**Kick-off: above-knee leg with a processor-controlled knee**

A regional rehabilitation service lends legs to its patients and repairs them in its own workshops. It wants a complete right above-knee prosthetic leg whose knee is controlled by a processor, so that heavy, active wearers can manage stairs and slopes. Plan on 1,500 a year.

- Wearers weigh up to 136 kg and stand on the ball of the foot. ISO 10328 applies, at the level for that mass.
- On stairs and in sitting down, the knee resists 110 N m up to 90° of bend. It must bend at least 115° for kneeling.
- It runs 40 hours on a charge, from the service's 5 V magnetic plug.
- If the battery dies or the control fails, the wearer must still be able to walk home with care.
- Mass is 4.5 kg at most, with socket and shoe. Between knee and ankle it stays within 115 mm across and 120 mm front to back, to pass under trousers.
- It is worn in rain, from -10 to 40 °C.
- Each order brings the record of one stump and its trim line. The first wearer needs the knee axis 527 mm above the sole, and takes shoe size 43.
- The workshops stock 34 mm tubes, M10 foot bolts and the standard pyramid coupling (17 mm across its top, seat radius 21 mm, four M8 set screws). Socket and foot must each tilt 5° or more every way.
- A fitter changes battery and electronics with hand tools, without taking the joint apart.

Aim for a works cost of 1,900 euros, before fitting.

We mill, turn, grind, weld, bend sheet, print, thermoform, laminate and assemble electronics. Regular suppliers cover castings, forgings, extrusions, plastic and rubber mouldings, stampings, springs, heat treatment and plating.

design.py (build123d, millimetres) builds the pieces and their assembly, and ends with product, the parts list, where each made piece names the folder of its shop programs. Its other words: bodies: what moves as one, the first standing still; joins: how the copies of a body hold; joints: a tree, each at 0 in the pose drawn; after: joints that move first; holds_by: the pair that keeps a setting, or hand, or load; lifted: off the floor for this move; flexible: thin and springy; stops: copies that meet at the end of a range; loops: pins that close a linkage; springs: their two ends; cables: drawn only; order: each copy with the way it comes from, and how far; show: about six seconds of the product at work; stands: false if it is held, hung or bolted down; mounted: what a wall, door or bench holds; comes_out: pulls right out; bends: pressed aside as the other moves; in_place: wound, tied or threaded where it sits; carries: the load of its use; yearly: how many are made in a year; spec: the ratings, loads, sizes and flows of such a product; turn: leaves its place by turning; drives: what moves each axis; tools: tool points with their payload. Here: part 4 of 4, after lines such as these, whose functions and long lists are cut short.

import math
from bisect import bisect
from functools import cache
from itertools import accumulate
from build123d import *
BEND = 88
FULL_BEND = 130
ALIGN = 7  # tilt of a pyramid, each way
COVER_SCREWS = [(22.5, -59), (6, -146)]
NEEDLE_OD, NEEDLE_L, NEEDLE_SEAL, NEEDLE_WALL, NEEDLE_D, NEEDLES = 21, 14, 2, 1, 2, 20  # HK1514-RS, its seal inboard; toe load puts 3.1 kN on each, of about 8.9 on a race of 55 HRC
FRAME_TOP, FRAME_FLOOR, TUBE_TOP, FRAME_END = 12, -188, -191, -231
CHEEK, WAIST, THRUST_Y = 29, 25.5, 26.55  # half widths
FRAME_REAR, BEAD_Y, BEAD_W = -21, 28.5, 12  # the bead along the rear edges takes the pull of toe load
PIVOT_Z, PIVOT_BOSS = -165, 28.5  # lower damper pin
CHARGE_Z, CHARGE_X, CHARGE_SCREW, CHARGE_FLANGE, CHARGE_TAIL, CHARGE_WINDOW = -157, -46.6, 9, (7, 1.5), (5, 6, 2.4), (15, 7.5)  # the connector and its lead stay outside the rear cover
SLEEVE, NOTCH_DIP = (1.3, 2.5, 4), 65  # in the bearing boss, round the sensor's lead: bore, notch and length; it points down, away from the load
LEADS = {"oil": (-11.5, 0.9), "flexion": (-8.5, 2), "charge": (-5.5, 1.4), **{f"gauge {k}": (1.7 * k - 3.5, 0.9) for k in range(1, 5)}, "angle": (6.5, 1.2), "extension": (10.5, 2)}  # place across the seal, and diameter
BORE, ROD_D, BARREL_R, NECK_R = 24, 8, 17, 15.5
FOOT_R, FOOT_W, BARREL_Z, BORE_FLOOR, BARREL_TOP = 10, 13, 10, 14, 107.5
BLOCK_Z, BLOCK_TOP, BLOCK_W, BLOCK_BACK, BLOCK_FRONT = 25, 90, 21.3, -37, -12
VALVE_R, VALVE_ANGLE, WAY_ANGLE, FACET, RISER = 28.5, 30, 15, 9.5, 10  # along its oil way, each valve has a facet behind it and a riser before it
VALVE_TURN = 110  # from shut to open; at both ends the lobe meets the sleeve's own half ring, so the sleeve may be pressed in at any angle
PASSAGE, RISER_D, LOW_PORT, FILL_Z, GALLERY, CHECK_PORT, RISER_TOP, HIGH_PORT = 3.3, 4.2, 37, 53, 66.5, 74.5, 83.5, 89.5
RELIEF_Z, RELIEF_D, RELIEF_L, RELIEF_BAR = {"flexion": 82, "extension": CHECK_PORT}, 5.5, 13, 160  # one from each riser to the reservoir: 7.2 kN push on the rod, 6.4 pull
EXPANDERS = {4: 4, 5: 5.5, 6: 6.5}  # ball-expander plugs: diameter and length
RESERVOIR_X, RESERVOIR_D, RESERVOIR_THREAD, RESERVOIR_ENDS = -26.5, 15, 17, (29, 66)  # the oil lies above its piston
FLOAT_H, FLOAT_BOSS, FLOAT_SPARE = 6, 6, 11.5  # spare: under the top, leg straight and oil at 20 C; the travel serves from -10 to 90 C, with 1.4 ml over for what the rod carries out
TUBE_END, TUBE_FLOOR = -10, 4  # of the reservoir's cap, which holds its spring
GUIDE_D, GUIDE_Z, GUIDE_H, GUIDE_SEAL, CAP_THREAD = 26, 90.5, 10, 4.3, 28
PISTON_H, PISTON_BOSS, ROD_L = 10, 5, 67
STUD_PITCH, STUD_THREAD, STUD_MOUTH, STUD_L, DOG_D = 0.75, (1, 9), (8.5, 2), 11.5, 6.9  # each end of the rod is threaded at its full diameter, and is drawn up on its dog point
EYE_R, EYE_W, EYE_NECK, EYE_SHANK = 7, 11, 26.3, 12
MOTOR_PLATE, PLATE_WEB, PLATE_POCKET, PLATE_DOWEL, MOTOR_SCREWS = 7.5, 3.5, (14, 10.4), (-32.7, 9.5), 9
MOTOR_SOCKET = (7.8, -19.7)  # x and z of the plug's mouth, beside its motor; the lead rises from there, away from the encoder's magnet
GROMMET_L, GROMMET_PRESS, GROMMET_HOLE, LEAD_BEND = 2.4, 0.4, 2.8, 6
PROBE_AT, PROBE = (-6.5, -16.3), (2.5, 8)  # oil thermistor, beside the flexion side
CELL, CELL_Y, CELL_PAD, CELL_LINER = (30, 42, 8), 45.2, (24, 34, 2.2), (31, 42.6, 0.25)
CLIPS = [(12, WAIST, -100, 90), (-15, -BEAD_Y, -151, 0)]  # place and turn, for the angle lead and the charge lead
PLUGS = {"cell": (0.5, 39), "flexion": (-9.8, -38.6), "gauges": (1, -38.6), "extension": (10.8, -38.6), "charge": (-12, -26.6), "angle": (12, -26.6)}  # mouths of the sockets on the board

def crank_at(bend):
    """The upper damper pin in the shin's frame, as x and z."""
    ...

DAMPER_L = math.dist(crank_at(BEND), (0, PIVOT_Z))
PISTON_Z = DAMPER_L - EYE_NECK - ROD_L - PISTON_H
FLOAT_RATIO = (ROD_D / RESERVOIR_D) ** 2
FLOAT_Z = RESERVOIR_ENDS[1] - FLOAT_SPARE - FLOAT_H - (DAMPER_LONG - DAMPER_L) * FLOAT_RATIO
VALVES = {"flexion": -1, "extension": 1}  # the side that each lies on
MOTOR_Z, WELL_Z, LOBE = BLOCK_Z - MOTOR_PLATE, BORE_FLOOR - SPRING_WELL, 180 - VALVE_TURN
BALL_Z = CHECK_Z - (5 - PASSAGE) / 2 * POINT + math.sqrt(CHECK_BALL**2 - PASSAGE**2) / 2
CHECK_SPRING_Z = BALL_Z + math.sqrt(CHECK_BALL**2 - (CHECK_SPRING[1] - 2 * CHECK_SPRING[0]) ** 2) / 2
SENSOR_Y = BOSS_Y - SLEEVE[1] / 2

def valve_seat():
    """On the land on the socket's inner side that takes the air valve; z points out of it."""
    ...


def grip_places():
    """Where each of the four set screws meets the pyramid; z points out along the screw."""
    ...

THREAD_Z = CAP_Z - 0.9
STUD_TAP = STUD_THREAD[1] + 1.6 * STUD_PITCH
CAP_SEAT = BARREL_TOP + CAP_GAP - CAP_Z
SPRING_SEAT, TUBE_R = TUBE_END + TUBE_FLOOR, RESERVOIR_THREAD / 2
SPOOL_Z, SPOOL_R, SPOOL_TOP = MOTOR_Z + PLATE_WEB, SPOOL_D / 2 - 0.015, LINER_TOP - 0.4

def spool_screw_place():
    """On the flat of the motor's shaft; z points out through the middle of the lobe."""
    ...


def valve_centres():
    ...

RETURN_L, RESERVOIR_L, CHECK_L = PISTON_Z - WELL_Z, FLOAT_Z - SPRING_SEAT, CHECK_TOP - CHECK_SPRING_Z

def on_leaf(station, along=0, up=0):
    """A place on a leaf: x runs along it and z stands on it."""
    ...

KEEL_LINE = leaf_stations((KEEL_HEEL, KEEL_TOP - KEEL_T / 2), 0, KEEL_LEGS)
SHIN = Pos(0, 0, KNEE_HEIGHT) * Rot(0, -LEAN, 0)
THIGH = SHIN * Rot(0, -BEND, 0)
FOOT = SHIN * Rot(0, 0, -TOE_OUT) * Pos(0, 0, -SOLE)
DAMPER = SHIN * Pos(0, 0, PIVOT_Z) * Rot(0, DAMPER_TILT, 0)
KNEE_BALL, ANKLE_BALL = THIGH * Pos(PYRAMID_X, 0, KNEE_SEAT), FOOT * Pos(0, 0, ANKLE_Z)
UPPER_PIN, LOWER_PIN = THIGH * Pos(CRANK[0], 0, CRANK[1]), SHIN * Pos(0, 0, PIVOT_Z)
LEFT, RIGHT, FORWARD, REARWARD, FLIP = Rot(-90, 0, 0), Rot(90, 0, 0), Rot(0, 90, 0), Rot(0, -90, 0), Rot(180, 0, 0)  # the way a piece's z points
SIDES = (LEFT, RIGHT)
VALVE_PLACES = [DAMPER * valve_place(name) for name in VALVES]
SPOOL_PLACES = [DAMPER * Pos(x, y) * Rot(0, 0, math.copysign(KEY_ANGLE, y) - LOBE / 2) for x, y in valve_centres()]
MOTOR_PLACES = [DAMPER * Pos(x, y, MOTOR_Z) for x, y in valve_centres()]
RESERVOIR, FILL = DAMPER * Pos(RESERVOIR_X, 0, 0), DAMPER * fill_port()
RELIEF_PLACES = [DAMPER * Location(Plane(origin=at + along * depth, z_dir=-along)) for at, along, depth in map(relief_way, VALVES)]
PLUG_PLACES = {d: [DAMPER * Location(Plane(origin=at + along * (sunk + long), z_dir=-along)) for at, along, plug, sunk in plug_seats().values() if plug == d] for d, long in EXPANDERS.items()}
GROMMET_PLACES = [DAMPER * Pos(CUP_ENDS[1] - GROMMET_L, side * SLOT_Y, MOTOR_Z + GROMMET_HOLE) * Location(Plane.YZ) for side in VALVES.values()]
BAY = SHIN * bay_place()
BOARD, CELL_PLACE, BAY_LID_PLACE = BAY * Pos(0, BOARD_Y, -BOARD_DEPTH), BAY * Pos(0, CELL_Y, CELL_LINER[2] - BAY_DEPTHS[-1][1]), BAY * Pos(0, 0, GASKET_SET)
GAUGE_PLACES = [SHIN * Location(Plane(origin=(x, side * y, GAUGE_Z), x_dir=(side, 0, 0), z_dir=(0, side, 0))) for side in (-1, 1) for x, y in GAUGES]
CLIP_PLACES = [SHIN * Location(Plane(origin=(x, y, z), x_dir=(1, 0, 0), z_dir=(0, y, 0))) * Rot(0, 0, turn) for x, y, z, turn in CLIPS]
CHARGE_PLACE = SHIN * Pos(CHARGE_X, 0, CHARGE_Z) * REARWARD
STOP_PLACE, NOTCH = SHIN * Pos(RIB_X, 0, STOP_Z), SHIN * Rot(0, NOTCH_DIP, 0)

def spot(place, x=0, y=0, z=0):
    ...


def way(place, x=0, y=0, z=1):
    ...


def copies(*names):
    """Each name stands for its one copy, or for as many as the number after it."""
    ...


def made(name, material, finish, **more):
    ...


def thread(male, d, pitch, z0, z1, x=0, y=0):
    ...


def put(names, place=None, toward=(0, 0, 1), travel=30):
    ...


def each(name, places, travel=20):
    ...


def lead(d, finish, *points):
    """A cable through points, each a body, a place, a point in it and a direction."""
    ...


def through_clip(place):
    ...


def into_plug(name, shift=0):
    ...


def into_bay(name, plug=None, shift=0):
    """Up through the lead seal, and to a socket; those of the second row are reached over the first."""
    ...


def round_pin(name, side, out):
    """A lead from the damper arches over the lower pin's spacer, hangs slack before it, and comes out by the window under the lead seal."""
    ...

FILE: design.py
def from_motor(name, motor, grommet):
    """From its plug up beside the motor, and forward through the grommet."""
    return [("cylinder", motor, (MOTOR_SOCKET[0], 0, MOTOR_SOCKET[1]), (0, 0, 1)), ("cylinder", grommet, (0, -LEAD_BEND, -LEAD_BEND), (0, 1, 0)),
            *[("cylinder", grommet, (0, 0, z), (0, 0, 1)) for z in (0, GROMMET_L)], *round_pin(name, VALVES[name], 0)]


def round_frame(name, side, z, out=0):
    """A lead on the frame's outside turns round the front corner, to the lead seal."""
    points = [((16, side * (WAIST + 1 + out), z), (1, -0.3 * side, 0)), ((26.5 + out, side * 17, z), (0.3, -side, 0)), ((25.5, LEADS[name][0] + side * 2, -180.5), (-0.4, -0.7 * side, 1))]
    return [("shin", SHIN, at, heading) for at, heading in points]


def bend_to(bend, seconds):
    return {"move": {"knee": bend - BEND, "socket alignment.lean": 0, "reservoir": round((math.dist(crank_at(bend), (0, PIVOT_Z)) - DAMPER_L) * FLOAT_RATIO, 2)}, "seconds": seconds}


def valves(flexion, extension, seconds):
    return {"move": {"flexion valve": -flexion, "extension valve": VALVE_TURN - extension}, "seconds": seconds}


JET = 19  # degrees off shut, where one jet is open
ROUND_LID = [((CHARGE_X + 0.5, -7, 0.5), (0, -1, 0)), ((CHARGE_X + 0.7, -17, 0), (0.1, -1, 0)), ((-36, -WAIST - 1.5, 0), (1, -0.25, 0))]  # the charge lead's way outside the rear cover
TRAINER = {  # material, finish, grams
    "upper": ("knitted fabric", "#2a2c38 fabric", 75), "collar": ("foam and fabric", "#16181f fabric", 12), "midsole": ("foam", "#9096a8 rubber", 60), "heel cushion": ("foam", "#9096a8 rubber", 25),
    "outsole": ("rubber", "#101218 rubber", 170), "toe cap": ("rubber", "#14161c rubber", 14), "eyestay left": ("fabric", "#9096a8 fabric", 3), "eyestay right": ("fabric", "#9096a8 fabric", 3),
    "heel strip": ("fabric", "#9096a8 fabric", 2), "cord left": ("cord", "#d8d8de fabric", 1), "cord right": ("cord", "#d8d8de fabric", 1), "lace": ("cord", "#777d90 fabric", 4),
    "tongue tab": ("fabric", "#9096a8 fabric", 1), "heel loop": ("webbing", "#ff6a1c fabric", 1), "pull cord": ("cord", "#111111 fabric", 1),
}
TRAINER_COPIES = [f"Trainer {name}-1" for name in TRAINER]
SOLE_COPIES = copies("Trainer midsole", "Trainer heel cushion", "Trainer outsole")
NEEDLE_BEARING = "sealed drawn cup needle bearing HK1514-RS, 15 x 21 x 14, greased for life"
WEARER_KG = 136
SPRING_FOOT = f"prosthetic spring foot in carbon-epoxy, split toe, size 27, for {WEARER_KG} kg"
GEAR_MOTOR = "micro metal gear motor N20, 3 V, 100 rpm, encoder with JST SH socket"
WEARER = round(9.81 * WEARER_KG)  # newtons, on one leg
FLOAT_RANGE = [round(z - FLOAT_Z, 2) for z in (RESERVOIR_ENDS[0], RESERVOIR_ENDS[1] - FLOAT_H)]
VALVE_RANGES = [[-VALVE_TURN, 0], [0, VALVE_TURN]]  # both open clockwise, seen from the rod end
BACKED_OFF, UNSCREWED = 3 * 360, 12 * 360  # a pyramid's set screws, while it is aligned and when they are out
BALLS = {"socket": (KNEE_BALL, "Knee set screw", "socket", "head", "Knee pyramid-1"), "ankle": (ANKLE_BALL, "Ankle set screw", "pylon", "foot", "Foot adapter-1")}
ACROSS, BACK, AHEAD, BELOW = [0, 1, 0], (-1, 0, 0), (1, 0, 0), (0, 0, -1)

product = {
    "name": "Above-knee prosthetic leg with processor-controlled hydraulic knee",
    "yearly": 1500,
    "pieces": {
        **made("Socket", "cast epoxy", "#222228 plastic"),
        "Liner": {"bought": "silicone socket liner with seal ring, transfemoral, 2 mm, in the size for the wearer's stump", "material": "silicone", "finish": "#b9b4ae rubber", "grams": 260},
        "Air valve": {"bought": "suction socket expulsion valve, 16 mm", "material": "ABS", "finish": "black plastic", "grams": 4},
        **made("Socket anchor", "stainless steel 420", "stainless steel"),
        "Knee set screw": {"bought": "ISO4026 M8x12", "finish": "zinc steel"},
        **made("Knee pyramid", "stainless steel 420", "stainless steel"),
        "Pyramid screw": {"bought": "ISO7380 M5x12 with thread lock"},
        "Dome screw": {"bought": "ISO4762 M5x20"},
        **made("Knee head", "aluminium 7075-T6", "#3a3c44 anodised aluminium"),
        **made("Extension pad", "TPU", "black rubber"),
        **made("Knee axle", "stainless steel 420", "stainless steel"),
        "Axle magnet": {"bought": "MAGNET 6x2.5"},
        "Axle set screw": {"bought": "ISO4026 M5x8"},
        "Thrust washer": {"bought": "polymer thrust washer 18 x 26 x 1.5", "material": "acetal (POM)", "finish": "#55575c plastic", "grams": 0.6},
        "Needle cage": {"bought": NEEDLE_BEARING, "material": "bearing steel 100Cr6 needles in a steel cage", "finish": "bright steel", "grams": 5},
        **made("Upper pin", "stainless steel 420", "stainless steel"),
        "Upper circlip": {"bought": "shaft circlip DIN 471 8 x 0.8, groove 7.6 x 0.9", "material": "spring steel", "finish": "blackened steel", "grams": 0.2, "flexible": True},
        **made("Shin frame", "aluminium A356", "#26272c paint"),
        "Needle cup": {"bought": NEEDLE_BEARING, "material": "case-hardened sheet steel", "finish": "bright steel", "grams": 6.7},
        "Needle seal": {"bought": NEEDLE_BEARING, "material": "rubber NBR", "finish": "black rubber", "grams": 0.3},
        **made("Axle cap", "aluminium 6061-T6", "#26272c anodised aluminium"),
        "Angle sensor": {"bought": "magnetic angle sensor module, MT6701 in QFN 3 x 3, 12 mm, 3.3 V, analogue output", "material": "FR4", "finish": "green plastic", "grams": 0.4},
        "Lead sleeve": {"bought": "slit silicone cable sleeve 1.3 x 2.7 x 4", "material": "silicone", "finish": "black rubber", "grams": 0.02},
        "Cable clip": {"bought": "self-adhesive cable clip, 8 x 6.4, for 2 mm leads", "material": "PA6", "finish": "white plastic", "grams": 0.2},
        **made("Flexion stop", "acetal (POM)", "white plastic"),
        "Stop screw": {"bought": "ISO7380 M3x16"},
        **made("Lower pin", "stainless steel 420", "stainless steel"),
        **made("Pin spacer", "acetal (POM)", "black plastic"),
        "Lower circlip": {"bought": "shaft circlip DIN 471 10 x 1, groove 9.6 x 1.1", "material": "spring steel", "finish": "blackened steel", "grams": 0.4, "flexible": True},
        **made("Control board", "FR4", "green plastic"),
        "Board screw": {"bought": "ISO4762 M2x5"},
        **made("Cell pad", "foam", "#303030 foam"),
        **made("Cell liner", "PET", "white plastic"),
        "Bay vent": {"bought": "self-adhesive acoustic vent membrane, 7 mm, IP67", "material": "PTFE fabric", "finish": "white fabric", "grams": 0.01},
        "Cell": {"bought": "lithium pouch cell 803040, 3.7 V, 1 Ah, 8 x 30 x 42, with protection board and thermistor", "material": "lithium cell in foil", "finish": "aluminium", "grams": 18.4},
        **made("Lead seal", "rubber EPDM", "black rubber"),
        **made("Bay gasket", "foam", "#303030 foam"),
        **made("Bay lid", "PC-ABS", "#1c1d21 plastic"),
        "Bay screw": {"bought": "ISO10642 M2x8"},
        "Strain gauge": {"bought": "foil strain gauge, tee rosette as a half bridge, 2 x 5000 ohm, 6 x 10, sealed", "material": "polyimide", "finish": "#c98a2b plastic", "grams": 0.1},
        **made("Rear cover", "ABS", "#1c1d21 plastic"),
        "Rear cover screw": {"bought": "ISO7380 M3x8"},
        "Charging socket": {"bought": "sealed magnetic charging connector, two poles, 5 V, 1 A, with ears and potted lead", "material": "brass and PPS", "finish": "black plastic", "grams": 2},
        "Charging screw": {"bought": "TAPPING 2.2x6.5", "material": "stainless steel"},
        "Clamp screw": {"bought": "ISO4762 M5x20"},
        **made("Cover left", "ASA", "#6c6c7c plastic"),
        **made("Cover right", "ASA", "#6c6c7c plastic"),
        "Cover screw": {"bought": "ISO7380 M3x6"},
        "Calf screw": {"bought": "countersunk tapping screw ISO 7050 ST2.9 x 13", "material": "stainless steel", "finish": "blackened steel", "grams": 0.6, "threads": [thread(True, 2.9, -1.1, -1.3, -13)]},
        **made("Shin panel", "ASA", "#7d3440 plastic"),
        **made("Cylinder", "aluminium 6061-T6", "#8d9099 anodised aluminium", threads=[thread(False, CAP_THREAD, 1, THREAD_Z, BARREL_TOP), thread(False, RESERVOIR_THREAD, 1, BLOCK_Z, RESERVOIR_ENDS[0], RESERVOIR_X)]),
        "Foot bush": {"bought": "wrapped composite bush 10 x 12 x 10", "material": "steel, bronze and PTFE", "finish": "bronze", "grams": 2.5},
        **{name: {"bought": f"ball-expander sealing plug {d} x {EXPANDERS[d]:g}, 350 bar", "material": "stainless steel", "finish": "stainless steel", "grams": grams} for name, d, grams in (("Port plug", 4, 0.3), ("Riser plug", 5, 0.7), ("Check plug", 6, 1.2))},
        "Relief valve": {"bought": f"insert relief valve 5.5 x 13, {RELIEF_BAR} bar", "material": "stainless steel", "finish": "stainless steel", "grams": 1.6},
        "Fill seal": {"bought": "bonded seal for M4, 4.1 x 7 x 1, steel and NBR", "material": "steel", "finish": "zinc steel", "grams": 0.15},
        "Fill screw": {"bought": "ISO7380 M4x6"},
        "Oil thermistor": {"bought": "NTC thermistor probe 10 kilohm, 2.5 x 8", "material": "brass and epoxy", "finish": "brass", "grams": 0.2},
        "Check ball": {"bought": "BALL 4"},
        **made("Check spring", "stainless steel 304", "stainless steel"),
        **made("Reservoir piston", "aluminium 6061-T6", "aluminium"),
        "Reservoir seal": {"bought": "ORING 12x1.5", "material": "rubber NBR"},
        **made("Reservoir spring", "spring steel", "bright steel"),
        **made("Reservoir cap", "aluminium 6061-T6", "aluminium", threads=[thread(True, RESERVOIR_THREAD, 1, BLOCK_Z - 1.5, RESERVOIR_ENDS[0]), thread(False, 6, 0.75, TUBE_END, SPRING_SEAT)]),
        "Reservoir vent": {"bought": "screw-in membrane vent M6 x 0.75, IP67", "material": "stainless steel", "finish": "stainless steel", "grams": 2.8, "threads": [thread(True, 6, 0.75, 0, -6)]},
        **made("Motor plate", "aluminium 6061-T6", "aluminium"),
        "Plate dowel": {"bought": "ISO2338 2x6"},
        "Valve motor": {"bought": GEAR_MOTOR, "material": "steel and brass", "finish": "bright steel", "grams": 10.5, "threads": [thread(False, 1.6, 0.35, 0, -1.5, side * MOTOR_SCREWS / 2) for side in (1, -1)]},
        "Valve motor shaft": {"bought": GEAR_MOTOR, "material": "steel", "finish": "bright steel", "grams": 1.5},
        "Motor screw": {"bought": "ISO4762 M1.6x3"},
        **made("Cup gasket", "foam", "#303030 foam"),
        **made("Motor cup", "PC-ABS", "#1c1d21 plastic"),
        **made("Grommet", "rubber EPDM", "black rubber"),
        **made("Valve sleeve", "phosphor bronze", "bronze"),
        "Sleeve seal": {"bought": "ORING 7x1", "material": "rubber NBR"},
        **made("Valve spool", "stainless steel 420", "stainless steel"),
        "Spool seal": {"bought": "ORING 3.7x1", "material": "rubber NBR"},
        "Spool screw": {"bought": "ISO4026 M2x3"},
        **made("Return spring", "spring steel", "bright steel"),
        **made("Piston", "aluminium 7075-T6", "aluminium", threads=[thread(False, ROD_D, STUD_PITCH, PISTON_H - STUD_TAP, PISTON_H - STUD_MOUTH[1])]),
        "Piston O-ring": {"bought": "ORING 19x1.8", "material": "rubber NBR"},
        "Piston seal": {"bought": "piston glide ring 24 x 22 x 2, PTFE and bronze, 400 bar", "material": "PTFE", "finish": "#7a5a3a plastic", "grams": 0.4, "flexible": True},
        "Guide band": {"bought": "split piston guide band 24 x 21.6 x 2.9, PTFE and bronze", "material": "PTFE", "finish": "#7a5a3a plastic", "grams": 0.7, "flexible": True},
        **made("Piston rod", "stainless steel 420", "stainless steel", threads=[thread(True, ROD_D, STUD_PITCH, *(end + out * z for z in STUD_THREAD)) for end, out in ((0, -1), (ROD_L, 1))]),
        **made("Rod guide", "phosphor bronze", "bronze"),
        "Guide seal": {"bought": "ORING 23.5x1.5", "material": "rubber NBR"},
        "Rod seal": {"bought": "hydraulic rod seal 8 x 14 x 4, polyurethane u-cup, 400 bar", "material": "polyurethane rubber", "finish": "#2f62b5 rubber", "grams": 0.4},
        **made("End cap", "aluminium 6061-T6", "aluminium", threads=[thread(True, CAP_THREAD, 1, 0, CAP_SEAT - 2)]),
        "Wiper": {"bought": "rod wiper 8 x 14 x 3.5 / 5, NBR", "material": "rubber NBR", "finish": "black rubber", "grams": 0.5},
        **made("Rod eye", "aluminium 7075-T6", "aluminium", threads=[thread(False, ROD_D, STUD_PITCH, STUD_MOUTH[1] - EYE_NECK, STUD_TAP - EYE_NECK)]),
        "Eye bush": {"bought": "wrapped composite bush 8 x 10 x 12", "material": "steel, bronze and PTFE", "finish": "bronze", "grams": 2},
        **made("Pylon", "aluminium 7075-T6", "aluminium"),
        **made("Tube receiver", "stainless steel 420", "stainless steel"),
        "Ankle set screw": {"bought": "ISO4026 M8x16", "finish": "zinc steel"},
        **made("Foot adapter", "stainless steel 420", "stainless steel"),
        **made("Ankle block", "aluminium 6061-T6", "#22252e anodised aluminium"),
        "Adapter dowel": {"bought": "ISO2338 3x8"},
        "Keel dowel": {"bought": "ISO2338 4x12"},
        "Keel spring": {"bought": SPRING_FOOT, "material": "carbon fibre epoxy", "finish": "#26272c plastic", "grams": 117},
        "Foot washer": {"bought": "ISO7089 M10"},
        "Foot bolt": {"bought": "ISO4762 M10x65"},
        "Base spring": {"bought": SPRING_FOOT, "material": "carbon fibre epoxy", "finish": "#26272c plastic", "grams": 90},
        "Toe screw": {"bought": SPRING_FOOT, "material": "steel", "finish": "zinc steel", "grams": 2.4},
        "Heel wedge": {"bought": SPRING_FOOT, "material": "microcellular polyurethane foam", "finish": "#d9b23a foam", "grams": 30},  # 70 N a mm
        **made("Foot shell", "TPU", "#d2a98a rubber"),
        **{f"Trainer {name}": {"bought": "trail running shoe, right, size 43", "material": material, "finish": finish, "grams": grams, "flexible": material == "webbing"} for name, (material, finish, grams) in TRAINER.items()},
    },
    "bodies": {
        "socket": copies("Socket", "Liner", "Air valve", "Socket anchor"),
        "head": copies("Knee pyramid", "Pyramid screw", 2, "Dome screw", 2, "Knee head", "Knee axle", "Axle magnet", "Axle set screw", "Thrust washer", 2, "Needle cage", 2, "Upper pin", "Upper circlip", 2),
        "shin": copies("Shin frame", "Needle cup", 2, "Needle seal", 2, "Axle cap", 2, "Angle sensor", "Lead sleeve", "Cable clip", 2, "Extension pad", 2, "Flexion stop", "Stop screw", 2, "Lower pin", "Lower circlip", 2,
                       "Control board", "Board screw", 4, "Cell pad", "Cell liner", "Cell", "Lead seal", "Bay gasket", "Bay lid", "Bay vent", "Bay screw", 8, "Strain gauge", 4,
                       "Rear cover", "Rear cover screw", 4, "Charging socket", "Charging screw", 2, "Clamp screw", 2, "Cover left", "Cover right", "Cover screw", 4, "Calf screw", 2, "Shin panel"),
        "cylinder": copies("Cylinder", "Foot bush", 2, "Pin spacer", 2, "Port plug", 5, "Riser plug", 2, "Check spring", 2, "Check plug", 4, "Relief valve", 2, "Fill seal", "Fill screw", "Oil thermistor", "Valve sleeve", 2, "Sleeve seal", 2,
                           "Reservoir spring", "Reservoir cap", "Reservoir vent", "Motor plate", "Plate dowel", 2, "Valve motor", 2, "Motor screw", 4, "Cup gasket", "Motor cup", "Grommet", 2,
                           "Return spring", "Rod guide", "Guide seal", "Rod seal", "End cap", "Wiper"),
        "piston": copies("Piston", "Piston O-ring", "Piston seal", "Guide band", "Piston rod", "Rod eye", "Eye bush"),
        "reservoir piston": copies("Reservoir piston", "Reservoir seal"),
        **{f"{name} spool": [f"{piece}-{k}" for piece in ("Valve spool", "Valve motor shaft", "Spool seal", "Spool screw")] for k, name in enumerate(VALVES, 1)},
        **{f"{name} ball": [f"Check ball-{k}"] for k, name in enumerate(VALVES, 1)},
        "pylon": copies("Pylon", "Tube receiver"),
        "foot": copies("Foot adapter", "Ankle block", "Adapter dowel", "Keel dowel", "Keel spring", "Foot washer", "Foot bolt", "Base spring", "Toe screw", 2, "Heel wedge", "Foot shell") + TRAINER_COPIES,
        **{f"{name} screw {k}": [f"{screw}-{k}"] for name, (_, screw, *_) in BALLS.items() for k in range(1, 5)},
    },
    "joins": [
        ["Air valve-1", "Socket-1", "glue"],
        ["Liner-1", "Socket-1", "press"],  # it is rolled onto the stump; its ring seals on the socket's wall, and suction under the ring holds the leg on
        ["Socket-1", "Socket anchor-1", "overmould"],
        ["Axle magnet-1", "Knee axle-1", "glue"],  # magnetised across its diameter
        *[[f"Thrust washer-{k}", "Knee head-1", "press"] for k in (1, 2)],
        *[[f"{name}-{k}", "Shin frame-1", how] for name, how in (("Needle cup", "press"), ("Axle cap", "press"), ("Extension pad", "glue"), ("Cable clip", "glue")) for k in (1, 2)],
        *[[gauge, "Shin frame-1", "glue"] for gauge in copies("Strain gauge", 4)],
        ["Angle sensor-1", "Axle cap-1", "glue"],
        ["Lead sleeve-1", "Shin frame-1", "glue"],
        ["Lead seal-1", "Shin frame-1", "glue"],  # bedded in sealant
        *[[piece, "Bay lid-1", "glue"] for piece in copies("Cell pad", "Bay vent")],
        ["Cell liner-1", "Shin frame-1", "glue"],  # the pad presses the cell onto it
        *[[grommet, "Motor plate-1", "glue"] for grommet in copies("Grommet", 2)],  # bedded in sealant
        *[[piece, "Cylinder-1", "press"] for piece in copies("Port plug", 5, "Riser plug", 2, "Check plug", 4, "Relief valve", 2, "Valve sleeve", 2, "Plate dowel", 2, "Pin spacer", 2)],
        ["Oil thermistor-1", "Cylinder-1", "glue"],
        ["Motor plate-1", "Cylinder-1", "glue"],  # flange sealant
        # Thread locker; every other metal thread has a weaker one
        *[["Piston rod-1", end, "glue"] for end in ("Piston-1", "Rod eye-1")],
        *[["Shin panel-1", f"Cover {side}-1", "snap"] for side in ("left", "right")],
        *[[f"Foot bush-{k}", "Cylinder-1", "press"] for k in (1, 2)],
        ["Eye bush-1", "Rod eye-1", "press"],
        ["Wiper-1", "End cap-1", "press"],
        ["Rod seal-1", "Rod guide-1", "press"],
        ["Tube receiver-1", "Pylon-1", "glue"],
        ["Adapter dowel-1", "Ankle block-1", "press"],
        ["Keel dowel-1", "Ankle block-1", "press"],
        *[[f"Trainer {name}-1", "Trainer upper-1", "sew"] for name in ("collar", "pull cord")],
    ],
    "joints": [
        # A pyramid is set in tilt and lean; its turn is only the play with the screws backed off
        *[{"name": f"{name} alignment", "type": "ball", "on": on, "moves": moves, "at": spot(place), "axis": way(place), "range": {"tilt": [-ALIGN, ALIGN], "lean": [-ALIGN, ALIGN], "turn": [-3, 3]},
           "holds_by": [f"{screw}-1", pyramid], "after": {f"{name} screw {k}": BACKED_OFF for k in range(1, 5)}, "lifted": True} for name, (place, screw, on, moves, pyramid) in BALLS.items()],
        # The stump swings the knee and the oil holds it; the damper shortens all the way to full bend, on a lever of 15 to 25 mm up to 100 degrees and 11 at 110.
        {"name": "knee", "type": "hinge", "on": "head", "moves": "shin", "at": spot(SHIN), "axis": ACROSS, "range": [-BEND, FULL_BEND - BEND], "holds_by": "load", "lifted": True},
        {"name": "damper", "type": "hinge", "on": "shin", "moves": "cylinder", "at": spot(LOWER_PIN), "axis": ACROSS},
        {"name": "piston", "type": "slide", "on": "cylinder", "moves": "piston", "at": spot(DAMPER, z=PISTON_Z), "axis": way(DAMPER)},
        *[{"name": f"{name} valve", "type": "hinge", "on": "cylinder", "moves": f"{name} spool", "at": spot(place, z=SPOOL_Z), "axis": way(DAMPER), "range": turn} for name, place, turn in zip(VALVES, VALVE_PLACES, VALVE_RANGES)],
        *[{"name": f"{name} check", "type": "slide", "on": "cylinder", "moves": f"{name} ball", "at": spot(place, z=BALL_Z), "axis": way(DAMPER), "range": [0, 3], "holds_by": "load"} for name, place in zip(VALVES, VALVE_PLACES)],  # the spring ends the lift at full flow; it has no stop
        {"name": "reservoir", "type": "slide", "on": "cylinder", "moves": "reservoir piston", "at": spot(RESERVOIR, z=FLOAT_Z), "axis": way(DAMPER),
         "range": FLOAT_RANGE, "holds_by": "load"},
        {"name": "toe out", "type": "hinge", "on": "shin", "moves": "pylon", "at": spot(SHIN, z=FRAME_END), "axis": way(SHIN), "holds_by": ["Shin frame-1", "Pylon-1"]},
        *[{"name": f"{name} screw {k}", "type": "screw", "on": on, "moves": f"{name} screw {k}", "at": spot(place * grip), "axis": way(place * grip), "pitch": 1.25, "range": [0, UNSCREWED], "comes_out": True}
          for name, (place, _, on, *_) in BALLS.items() for k, grip in enumerate(grip_places(), 1)],
    ],
    "stops": [
        {"joint": "knee", "at": -BEND, "between": ["Knee head-1", "Shin frame-1"]},
        {"joint": "knee", "at": FULL_BEND - BEND, "between": ["Knee head-1", "Flexion stop-1"]},
        *[{"joint": f"{name} valve", "at": end, "between": [f"Valve spool-{k}", f"Valve sleeve-{k}"]} for k, (name, ends) in enumerate(zip(VALVES, VALVE_RANGES), 1) for end in ends],
        *[{"joint": "reservoir", "at": at, "between": ["Reservoir piston-1", end]} for at, end in zip(FLOAT_RANGE, ("Reservoir cap-1", "Cylinder-1"))],
    ],
    "bends": [[pad, "Knee head-1"] for pad in copies("Extension pad", 2)],
    "loops": [{"between": ["piston", "head"], "at": spot(UPPER_PIN), "axis": ACROSS}],
    "springs": [
        {"copy": "Return spring-1", "from": ["cylinder", spot(DAMPER, z=WELL_Z)], "to": ["piston", spot(DAMPER, z=PISTON_Z)]},
        {"copy": "Reservoir spring-1", "from": ["cylinder", spot(RESERVOIR, z=SPRING_SEAT)], "to": ["reservoir piston", spot(RESERVOIR, z=FLOAT_Z)]},
        *[{"copy": f"Check spring-{k}", "from": ["cylinder", spot(place, z=CHECK_SPRING_Z + CHECK_L)], "to": [f"{name} ball", spot(place, z=CHECK_SPRING_Z)]} for k, (name, place) in enumerate(zip(VALVES, VALVE_PLACES), 1)],
    ],
    # The knee has no drive: the stump swings it, and the two valves set how hard the damper resists.
    "drives": [{"joint": f"{name} valve", "by": [f"Valve motor-{k}", f"Valve motor shaft-{k}"], "rated": 0.03, "peak": 0.12, "speed": 600, "brake": False} for k, name in enumerate(VALVES, 1)],

    # Supply rails
    #   VBUS     5 V, 0.3 A     charging connector, by the charge lead, fuse F2, clamp D2 and diode D3 to the charger U2
    #   VBAT     3.7 V, 1 A     rechargeable cell, by its three wires (plus, thermistor, minus) and fuse F1
    #   RESERVE  3.7 V, 0.6 A   supercapacitor C16, 220 mF, charged from VBAT through R22
    #   VMOT     3.3 V, 1.2 A   from VBAT or RESERVE through diodes D4 and D5; feeds the motor bridges Q1 to Q8, pulsed down to 3 V
    #   +3V3     3.3 V, 0.04 A  regulator U4, from VBAT or RESERVE through diodes D6 and D7; feeds processor U1, inertial sensor, converter U5, radio, angle sensor and gauges
    # Flexion motor, 0.6 A at stall, and its encoder: bridge Q5 to Q8 and two inputs of U1, by the flexion lead (6 wires)
    # Extension motor, 0.6 A at stall, and its encoder: bridge Q1 to Q4 and two inputs of U1, by the extension lead (6 wires)
    # Angle sensor: an analogue input of U1, by the angle lead (3 wires)
    # Oil thermistor: an analogue input of U1, by the oil lead (2 wires), which shares the flexion plug
    # Four strain gauges, two a side under the lower pin, each a half bridge: two channels of the 24-bit converter U5, by the gauge leads (3 wires each), whose JST SUR plug fits no other socket; U1 zeroes them in each swing
    # There is no brake, fan or stop button. On a low or lost cell, after its watchdog has reset it, or with the oil over 70 C, U1 beeps, parks the flexion valve on one jet and opens the other; C16 holds the charge for that.
    "cables": [
        *[lead(1.2, f"{colour} rubber", ("shin", CELL_PLACE, (PLUGS["cell"][0] + shift, -CELL[1] / 2, CELL[2] * 0.7), (0, -1, 0)), into_plug("cell", shift)) for colour, shift in (("red", 2), ("yellow", 0), ("black", -2))],
        lead(LEADS["charge"][1], "black rubber", ("shin", CHARGE_PLACE, (0, 0, -CHARGE_TAIL[2] / 2), AHEAD), *[("shin", SHIN * Pos(0, 0, CLIPS[1][2]), at, heading) for at, heading in ROUND_LID], *through_clip(CLIP_PLACES[1]),
             ("shin", LOWER_PIN, (4, -WAIST - 1.2, 12.1), (1, 0, -0.35)), ("shin", LOWER_PIN, (13, -WAIST - 1, 0), BELOW), ("shin", LOWER_PIN, (11, -WAIST - 2.2, -13), BELOW), *round_frame("charge", -1, -183, 1.2), *into_bay("charge")),
        *[lead(LEADS[name][1], "grey rubber", *from_motor(name, motor, grommet), *into_bay(name)) for name, motor, grommet in zip(VALVES, MOTOR_PLACES, GROMMET_PLACES)],
        lead(LEADS["oil"][1], "white rubber", ("cylinder", DAMPER, (*PROBE_AT, BLOCK_Z), BELOW), *round_pin("oil", -1, 1.8), *into_bay("oil", "flexion", -3)),
        lead(LEADS["angle"][1], "blue rubber", *[("shin", NOTCH, (x, SENSOR_Y, 0), AHEAD) for x in (5, NEEDLE_OD / 2, NEEDLE_OD / 2 + SLEEVE[2])], ("shin", SHIN, (CLIPS[0][0], 37.5, -30), (0.1, -0.3, -1)),
             ("shin", SHIN, (CLIPS[0][0], CHEEK + 1.5, -58), (0, -0.15, -1)), *through_clip(CLIP_PLACES[0]), ("shin", SHIN, (14.5, WAIST + 1, -150), BELOW), ("shin", SHIN, (11.5, WAIST + 1.8, -177.5), BELOW), *round_frame("angle", 1, -182, 0.5), *into_bay("angle")),
        *[lead(LEADS[f"gauge {k}"][1], "white rubber", ("shin", place, (0, 4.75, 1), (0, 1, 0.2)), *[("shin", SHIN, (x, side * (y + 0.7), FRAME_FLOOR - 1.5), AHEAD) for x, y in ((-10, BEAD_Y), (0, WAIST))] * rear, *round_frame(f"gauge {k}", side, -187.5 - rear), *into_bay(f"gauge {k}", "gauges", k - 2.5))
          for k, (place, side, rear) in enumerate(zip(GAUGE_PLACES, (-1, -1, 1, 1), (1, 0, 1, 0)), 1)],
    ],
    "order": [
        *[{"group": f"spool {k}", "steps": [put(f"Valve spool-{k}"), put(f"Spool seal-{k}", DAMPER, travel=15)]} for k in (1, 2)],
        {"group": "motors", "steps": [
            put("Motor plate-1"),
            *[put([f"Valve motor-{k}", f"Valve motor shaft-{k}"], DAMPER, BELOW, 15) for k in (1, 2)],
            put(copies("Motor screw", 4), DAMPER, travel=15), *[put(f"@spool {k}", DAMPER, travel=10) for k in (1, 2)],
            *each("Spool screw", [place * spool_screw_place() for place in SPOOL_PLACES])]},
        *[{"group": f"sleeve {k}", "steps": [put(f"Valve sleeve-{k}"), put(f"Sleeve seal-{k}", DAMPER, BELOW, 10)]} for k in (1, 2)],
        {"group": "piston", "steps": [
            put("Piston-1"), put("Piston O-ring-1", DAMPER, BELOW, 10), {"put": ["Piston seal-1"], "in_place": "opened"},  # stretched over a cone, then sized
            put("Guide band-1", DAMPER, travel=8), put("Piston rod-1", DAMPER, travel=15)]},
        {"group": "guide", "steps": [put("Rod guide-1"), put("Guide seal-1", DAMPER, BELOW, 8)]},
        {"group": "end cap", "steps": [put("End cap-1"), put("Wiper-1", DAMPER, travel=8)]},
        {"group": "eye", "steps": [put("Rod eye-1"), put("Eye bush-1", DAMPER * LEFT, travel=15)]},
        {"group": "reservoir piston", "steps": [put("Reservoir piston-1"), put("Reservoir seal-1", DAMPER, travel=8)]},
        {"group": "head", "steps": [
            put("Knee head-1"), *each("Thrust washer", [THIGH * side for side in SIDES], 8), put("Knee pyramid-1", THIGH, travel=10), put(copies("Pyramid screw", 2), THIGH), put(copies("Dome screw", 2), THIGH, BELOW)]},
        {"group": "works", "steps": [
            put("Cylinder-1"),
            *each("Foot bush", [DAMPER * side for side in SIDES]), *each("Pin spacer", [DAMPER * side for side in SIDES], 12),
            *[put(f"@sleeve {k}", DAMPER, BELOW, 45) for k in (1, 2)],
            put(copies("Check ball", 2), DAMPER, travel=45), put(copies("Check spring", 2), DAMPER, travel=45), *each("Relief valve", RELIEF_PLACES, 35),
            *each("Port plug", PLUG_PLACES[4], 12), *each("Riser plug", PLUG_PLACES[5], 45), *each("Check plug", PLUG_PLACES[6], 35),
            put("Oil thermistor-1", DAMPER, BELOW, 12), put(copies("Plate dowel", 2), DAMPER, BELOW, 45),
            put("@reservoir piston", DAMPER, BELOW, 65), put("@motors", DAMPER, BELOW, 60), put("Reservoir spring-1", DAMPER, BELOW, 65), put("Reservoir cap-1", DAMPER, BELOW, 60),
            put("Return spring-1", DAMPER, travel=100), put("@piston", DAMPER, travel=80), put("@guide", DAMPER, travel=55),
            put("Rod seal-1", DAMPER, travel=45), put("@end cap", DAMPER, travel=45), put("@eye", DAMPER, travel=15),  # once the guide is on, a thin cone over the rod's thread guards the lips of seal and wiper
            put("Fill seal-1", FILL, travel=8), put("Fill screw-1", FILL, travel=10),  # after the oil, not drawn, has gone in here under vacuum
            put(copies("Grommet", 2), DAMPER, BELOW, 40),  # with the motors' leads, which are plugged in and laid in the open
            put("Cup gasket-1", DAMPER, BELOW, 40), put("Motor cup-1", DAMPER, BELOW, 40), put("Reservoir vent-1", DAMPER, BELOW, 15),
            put("@head", DAMPER, travel=30), put("Upper pin-1", DAMPER * RIGHT, travel=50), *each("Upper circlip", [DAMPER * side for side in SIDES], 12)]},
        {"group": "bay lid", "steps": [put("Bay lid-1"), put(copies("Cell pad", "Bay vent"), BAY, BELOW, 8)]},
        {"group": "sensor cap", "steps": [put("Axle cap-1"), put("Angle sensor-1", SHIN * RIGHT, travel=8)]},
        {"group": "rear cover", "steps": [put("Rear cover-1"), put("Charging socket-1", SHIN, BACK, 20), put(copies("Charging screw", 2), SHIN, BACK, 20)]},
        {"group": "pylon", "steps": [put("Tube receiver-1"), put("Pylon-1", SHIN, travel=30)]},
        {"group": "foot", "steps": [
            put("Ankle block-1"), put("Adapter dowel-1", FOOT, travel=10), put("Keel dowel-1", FOOT, BELOW, 10), put("Foot adapter-1", FOOT, travel=20),
            put(copies("Keel spring", "Base spring", "Heel wedge", "Toe screw", 2), FOOT, BELOW, 12),
            put("Foot washer-1", FOOT, BELOW, 70), put("Foot bolt-1", FOOT, BELOW, 130), {"put": ["Foot shell-1"], "in_place": "opened"}]},
        {"group": "socket", "steps": [put("Socket anchor-1"), put("Socket-1", THIGH), put("Air valve-1", KNEE_BALL * valve_seat(), travel=10), put("Liner-1", THIGH, travel=290)]},  # the socket comes off the wearer's model with the anchor laminated in
        put("Shin frame-1"),
        *[put([f"Needle {piece}-{k}" for piece in ("cup", "cage", "seal")], SHIN * side, travel=20) for k, side in enumerate(SIDES, 1)],
        put("Flexion stop-1", SHIN, BACK, 50), put(copies("Stop screw", 2), SHIN, BACK, 60),
        put(copies("Extension pad", 2), SHIN, travel=25), *each("Strain gauge", GAUGE_PLACES, 15), *each("Cable clip", CLIP_PLACES, 15),
        put("@works", SHIN, BACK, 70),
        put("Knee axle-1", SHIN * RIGHT, travel=90), put("Axle set screw-1", THIGH, AHEAD), put("Axle magnet-1", SHIN * LEFT, travel=10),
        put("Lead sleeve-1", SHIN * LEFT, travel=6), put("@sensor cap", SHIN * LEFT, travel=8), put("Axle cap-2", SHIN * RIGHT, travel=8),
        put("Lower pin-1", SHIN * RIGHT, travel=70), *each("Lower circlip", [SHIN * side for side in SIDES], 12),
        put("@rear cover", SHIN, BACK, 30), put(copies("Rear cover screw", 4), SHIN, BACK, 35),
        put("Control board-1", BAY, travel=25), put(copies("Board screw", 4), BAY, travel=25), put("Cell liner-1", BAY, travel=25), put("Cell-1", BAY, travel=25),
        put("Lead seal-1", BAY, travel=25), put("Bay gasket-1", BAY, travel=25), put("@bay lid", BAY, travel=25), put(copies("Bay screw", 8), BAY, travel=25),  # all leads are plugged in from the front, before the lid goes on
        put("@pylon", SHIN, BELOW, 50), put(copies("Clamp screw", 2), SHIN * RIGHT, travel=35),
        put("Cover left-1", SHIN * LEFT, travel=50), put("Cover right-1", SHIN * RIGHT, travel=50),
        *each("Cover screw", [SHIN * side for side in SIDES for _ in COVER_SCREWS], 25), put(copies("Calf screw", 2), SHIN, BACK, 20),
        put("Shin panel-1", SHIN, AHEAD, 70),
        put("@foot", FOOT, BELOW, 25), *each("Ankle set screw", [ANKLE_BALL * place for place in grip_places()]),
        put("@socket", THIGH, travel=30), *each("Knee set screw", [KNEE_BALL * place for place in grip_places()], 25),
        {"put": [name for name in TRAINER_COPIES if name not in SOLE_COPIES], "in_place": "tied"}, put(SOLE_COPIES, FOOT, BELOW, 40),  # the shoe is bought whole, pulled on and laced
    ],
    "show": [
        bend_to(0, 1.2),
        valves(JET, VALVE_TURN, 0.4),
        bend_to(18, 0.5),  # heel strike: the knee yields through the jets
        bend_to(3, 0.5),
        valves(VALVE_TURN, VALVE_TURN, 0.3),  # toe load releases the swing
        bend_to(62, 0.5),
        valves(JET, VALVE_TURN, 0.2),
        bend_to(12, 0.3),
        valves(JET, JET, 0.2),
        bend_to(0, 0.3),  # the end of the swing is cushioned
        valves(62, VALVE_TURN, 0.2),
        bend_to(FULL_BEND, 1.3),  # kneeling
        bend_to(BEND, 0.7),
        valves(0, VALVE_TURN, 0.2),
    ],
    "tools": [{"on": "Keel spring-1", "at": spot(FOOT), "payload_kg": WEARER_KG}],  # the wearer, who stands on the foot; the motors carry none of it
    "carries": [{"on": ["Trainer outsole-1"], "newtons": WEARER, "way": way(SHIN)}],
    "stands": False,
    "mounted": ["Socket-1"],  # worn on the stump
    "spec": {
        "grams": 4100,  # estimate: knee with oil and leads 1580, socket and liner 930, cover 190, tube and foot 1030, trainer 370
        "volts": 3.7, "run_hours": 40,
        "loads": [{"in": "Cylinder-1", "bar": RELIEF_BAR}, {"joint": "knee", "newton_metres": 110},  # on stairs; the damper holds that from straight to 100 degrees of bend
                  {"on": "Keel spring-1", "newtons": WEARER, "way": way(SHIN), "at": spot(FOOT * on_leaf(KEEL_LINE[-2]))}],  # on the ball of the foot
        "flows": [{"of": "hydraulic oil", "bar": RELIEF_BAR, "in": spot(place, x=-RISER, z=z), "out": spot(DAMPER, x=valve_centres()[0][0], z=GALLERY), "open": {f"{name} valve": wide}, "shut": {f"{name} valve": shut}, "bore": 2}
                  for name, place, z, (wide, shut) in zip(VALVES, VALVE_PLACES, (LOW_PORT, RISER_TOP - 3), VALVE_RANGES)],
    },
}
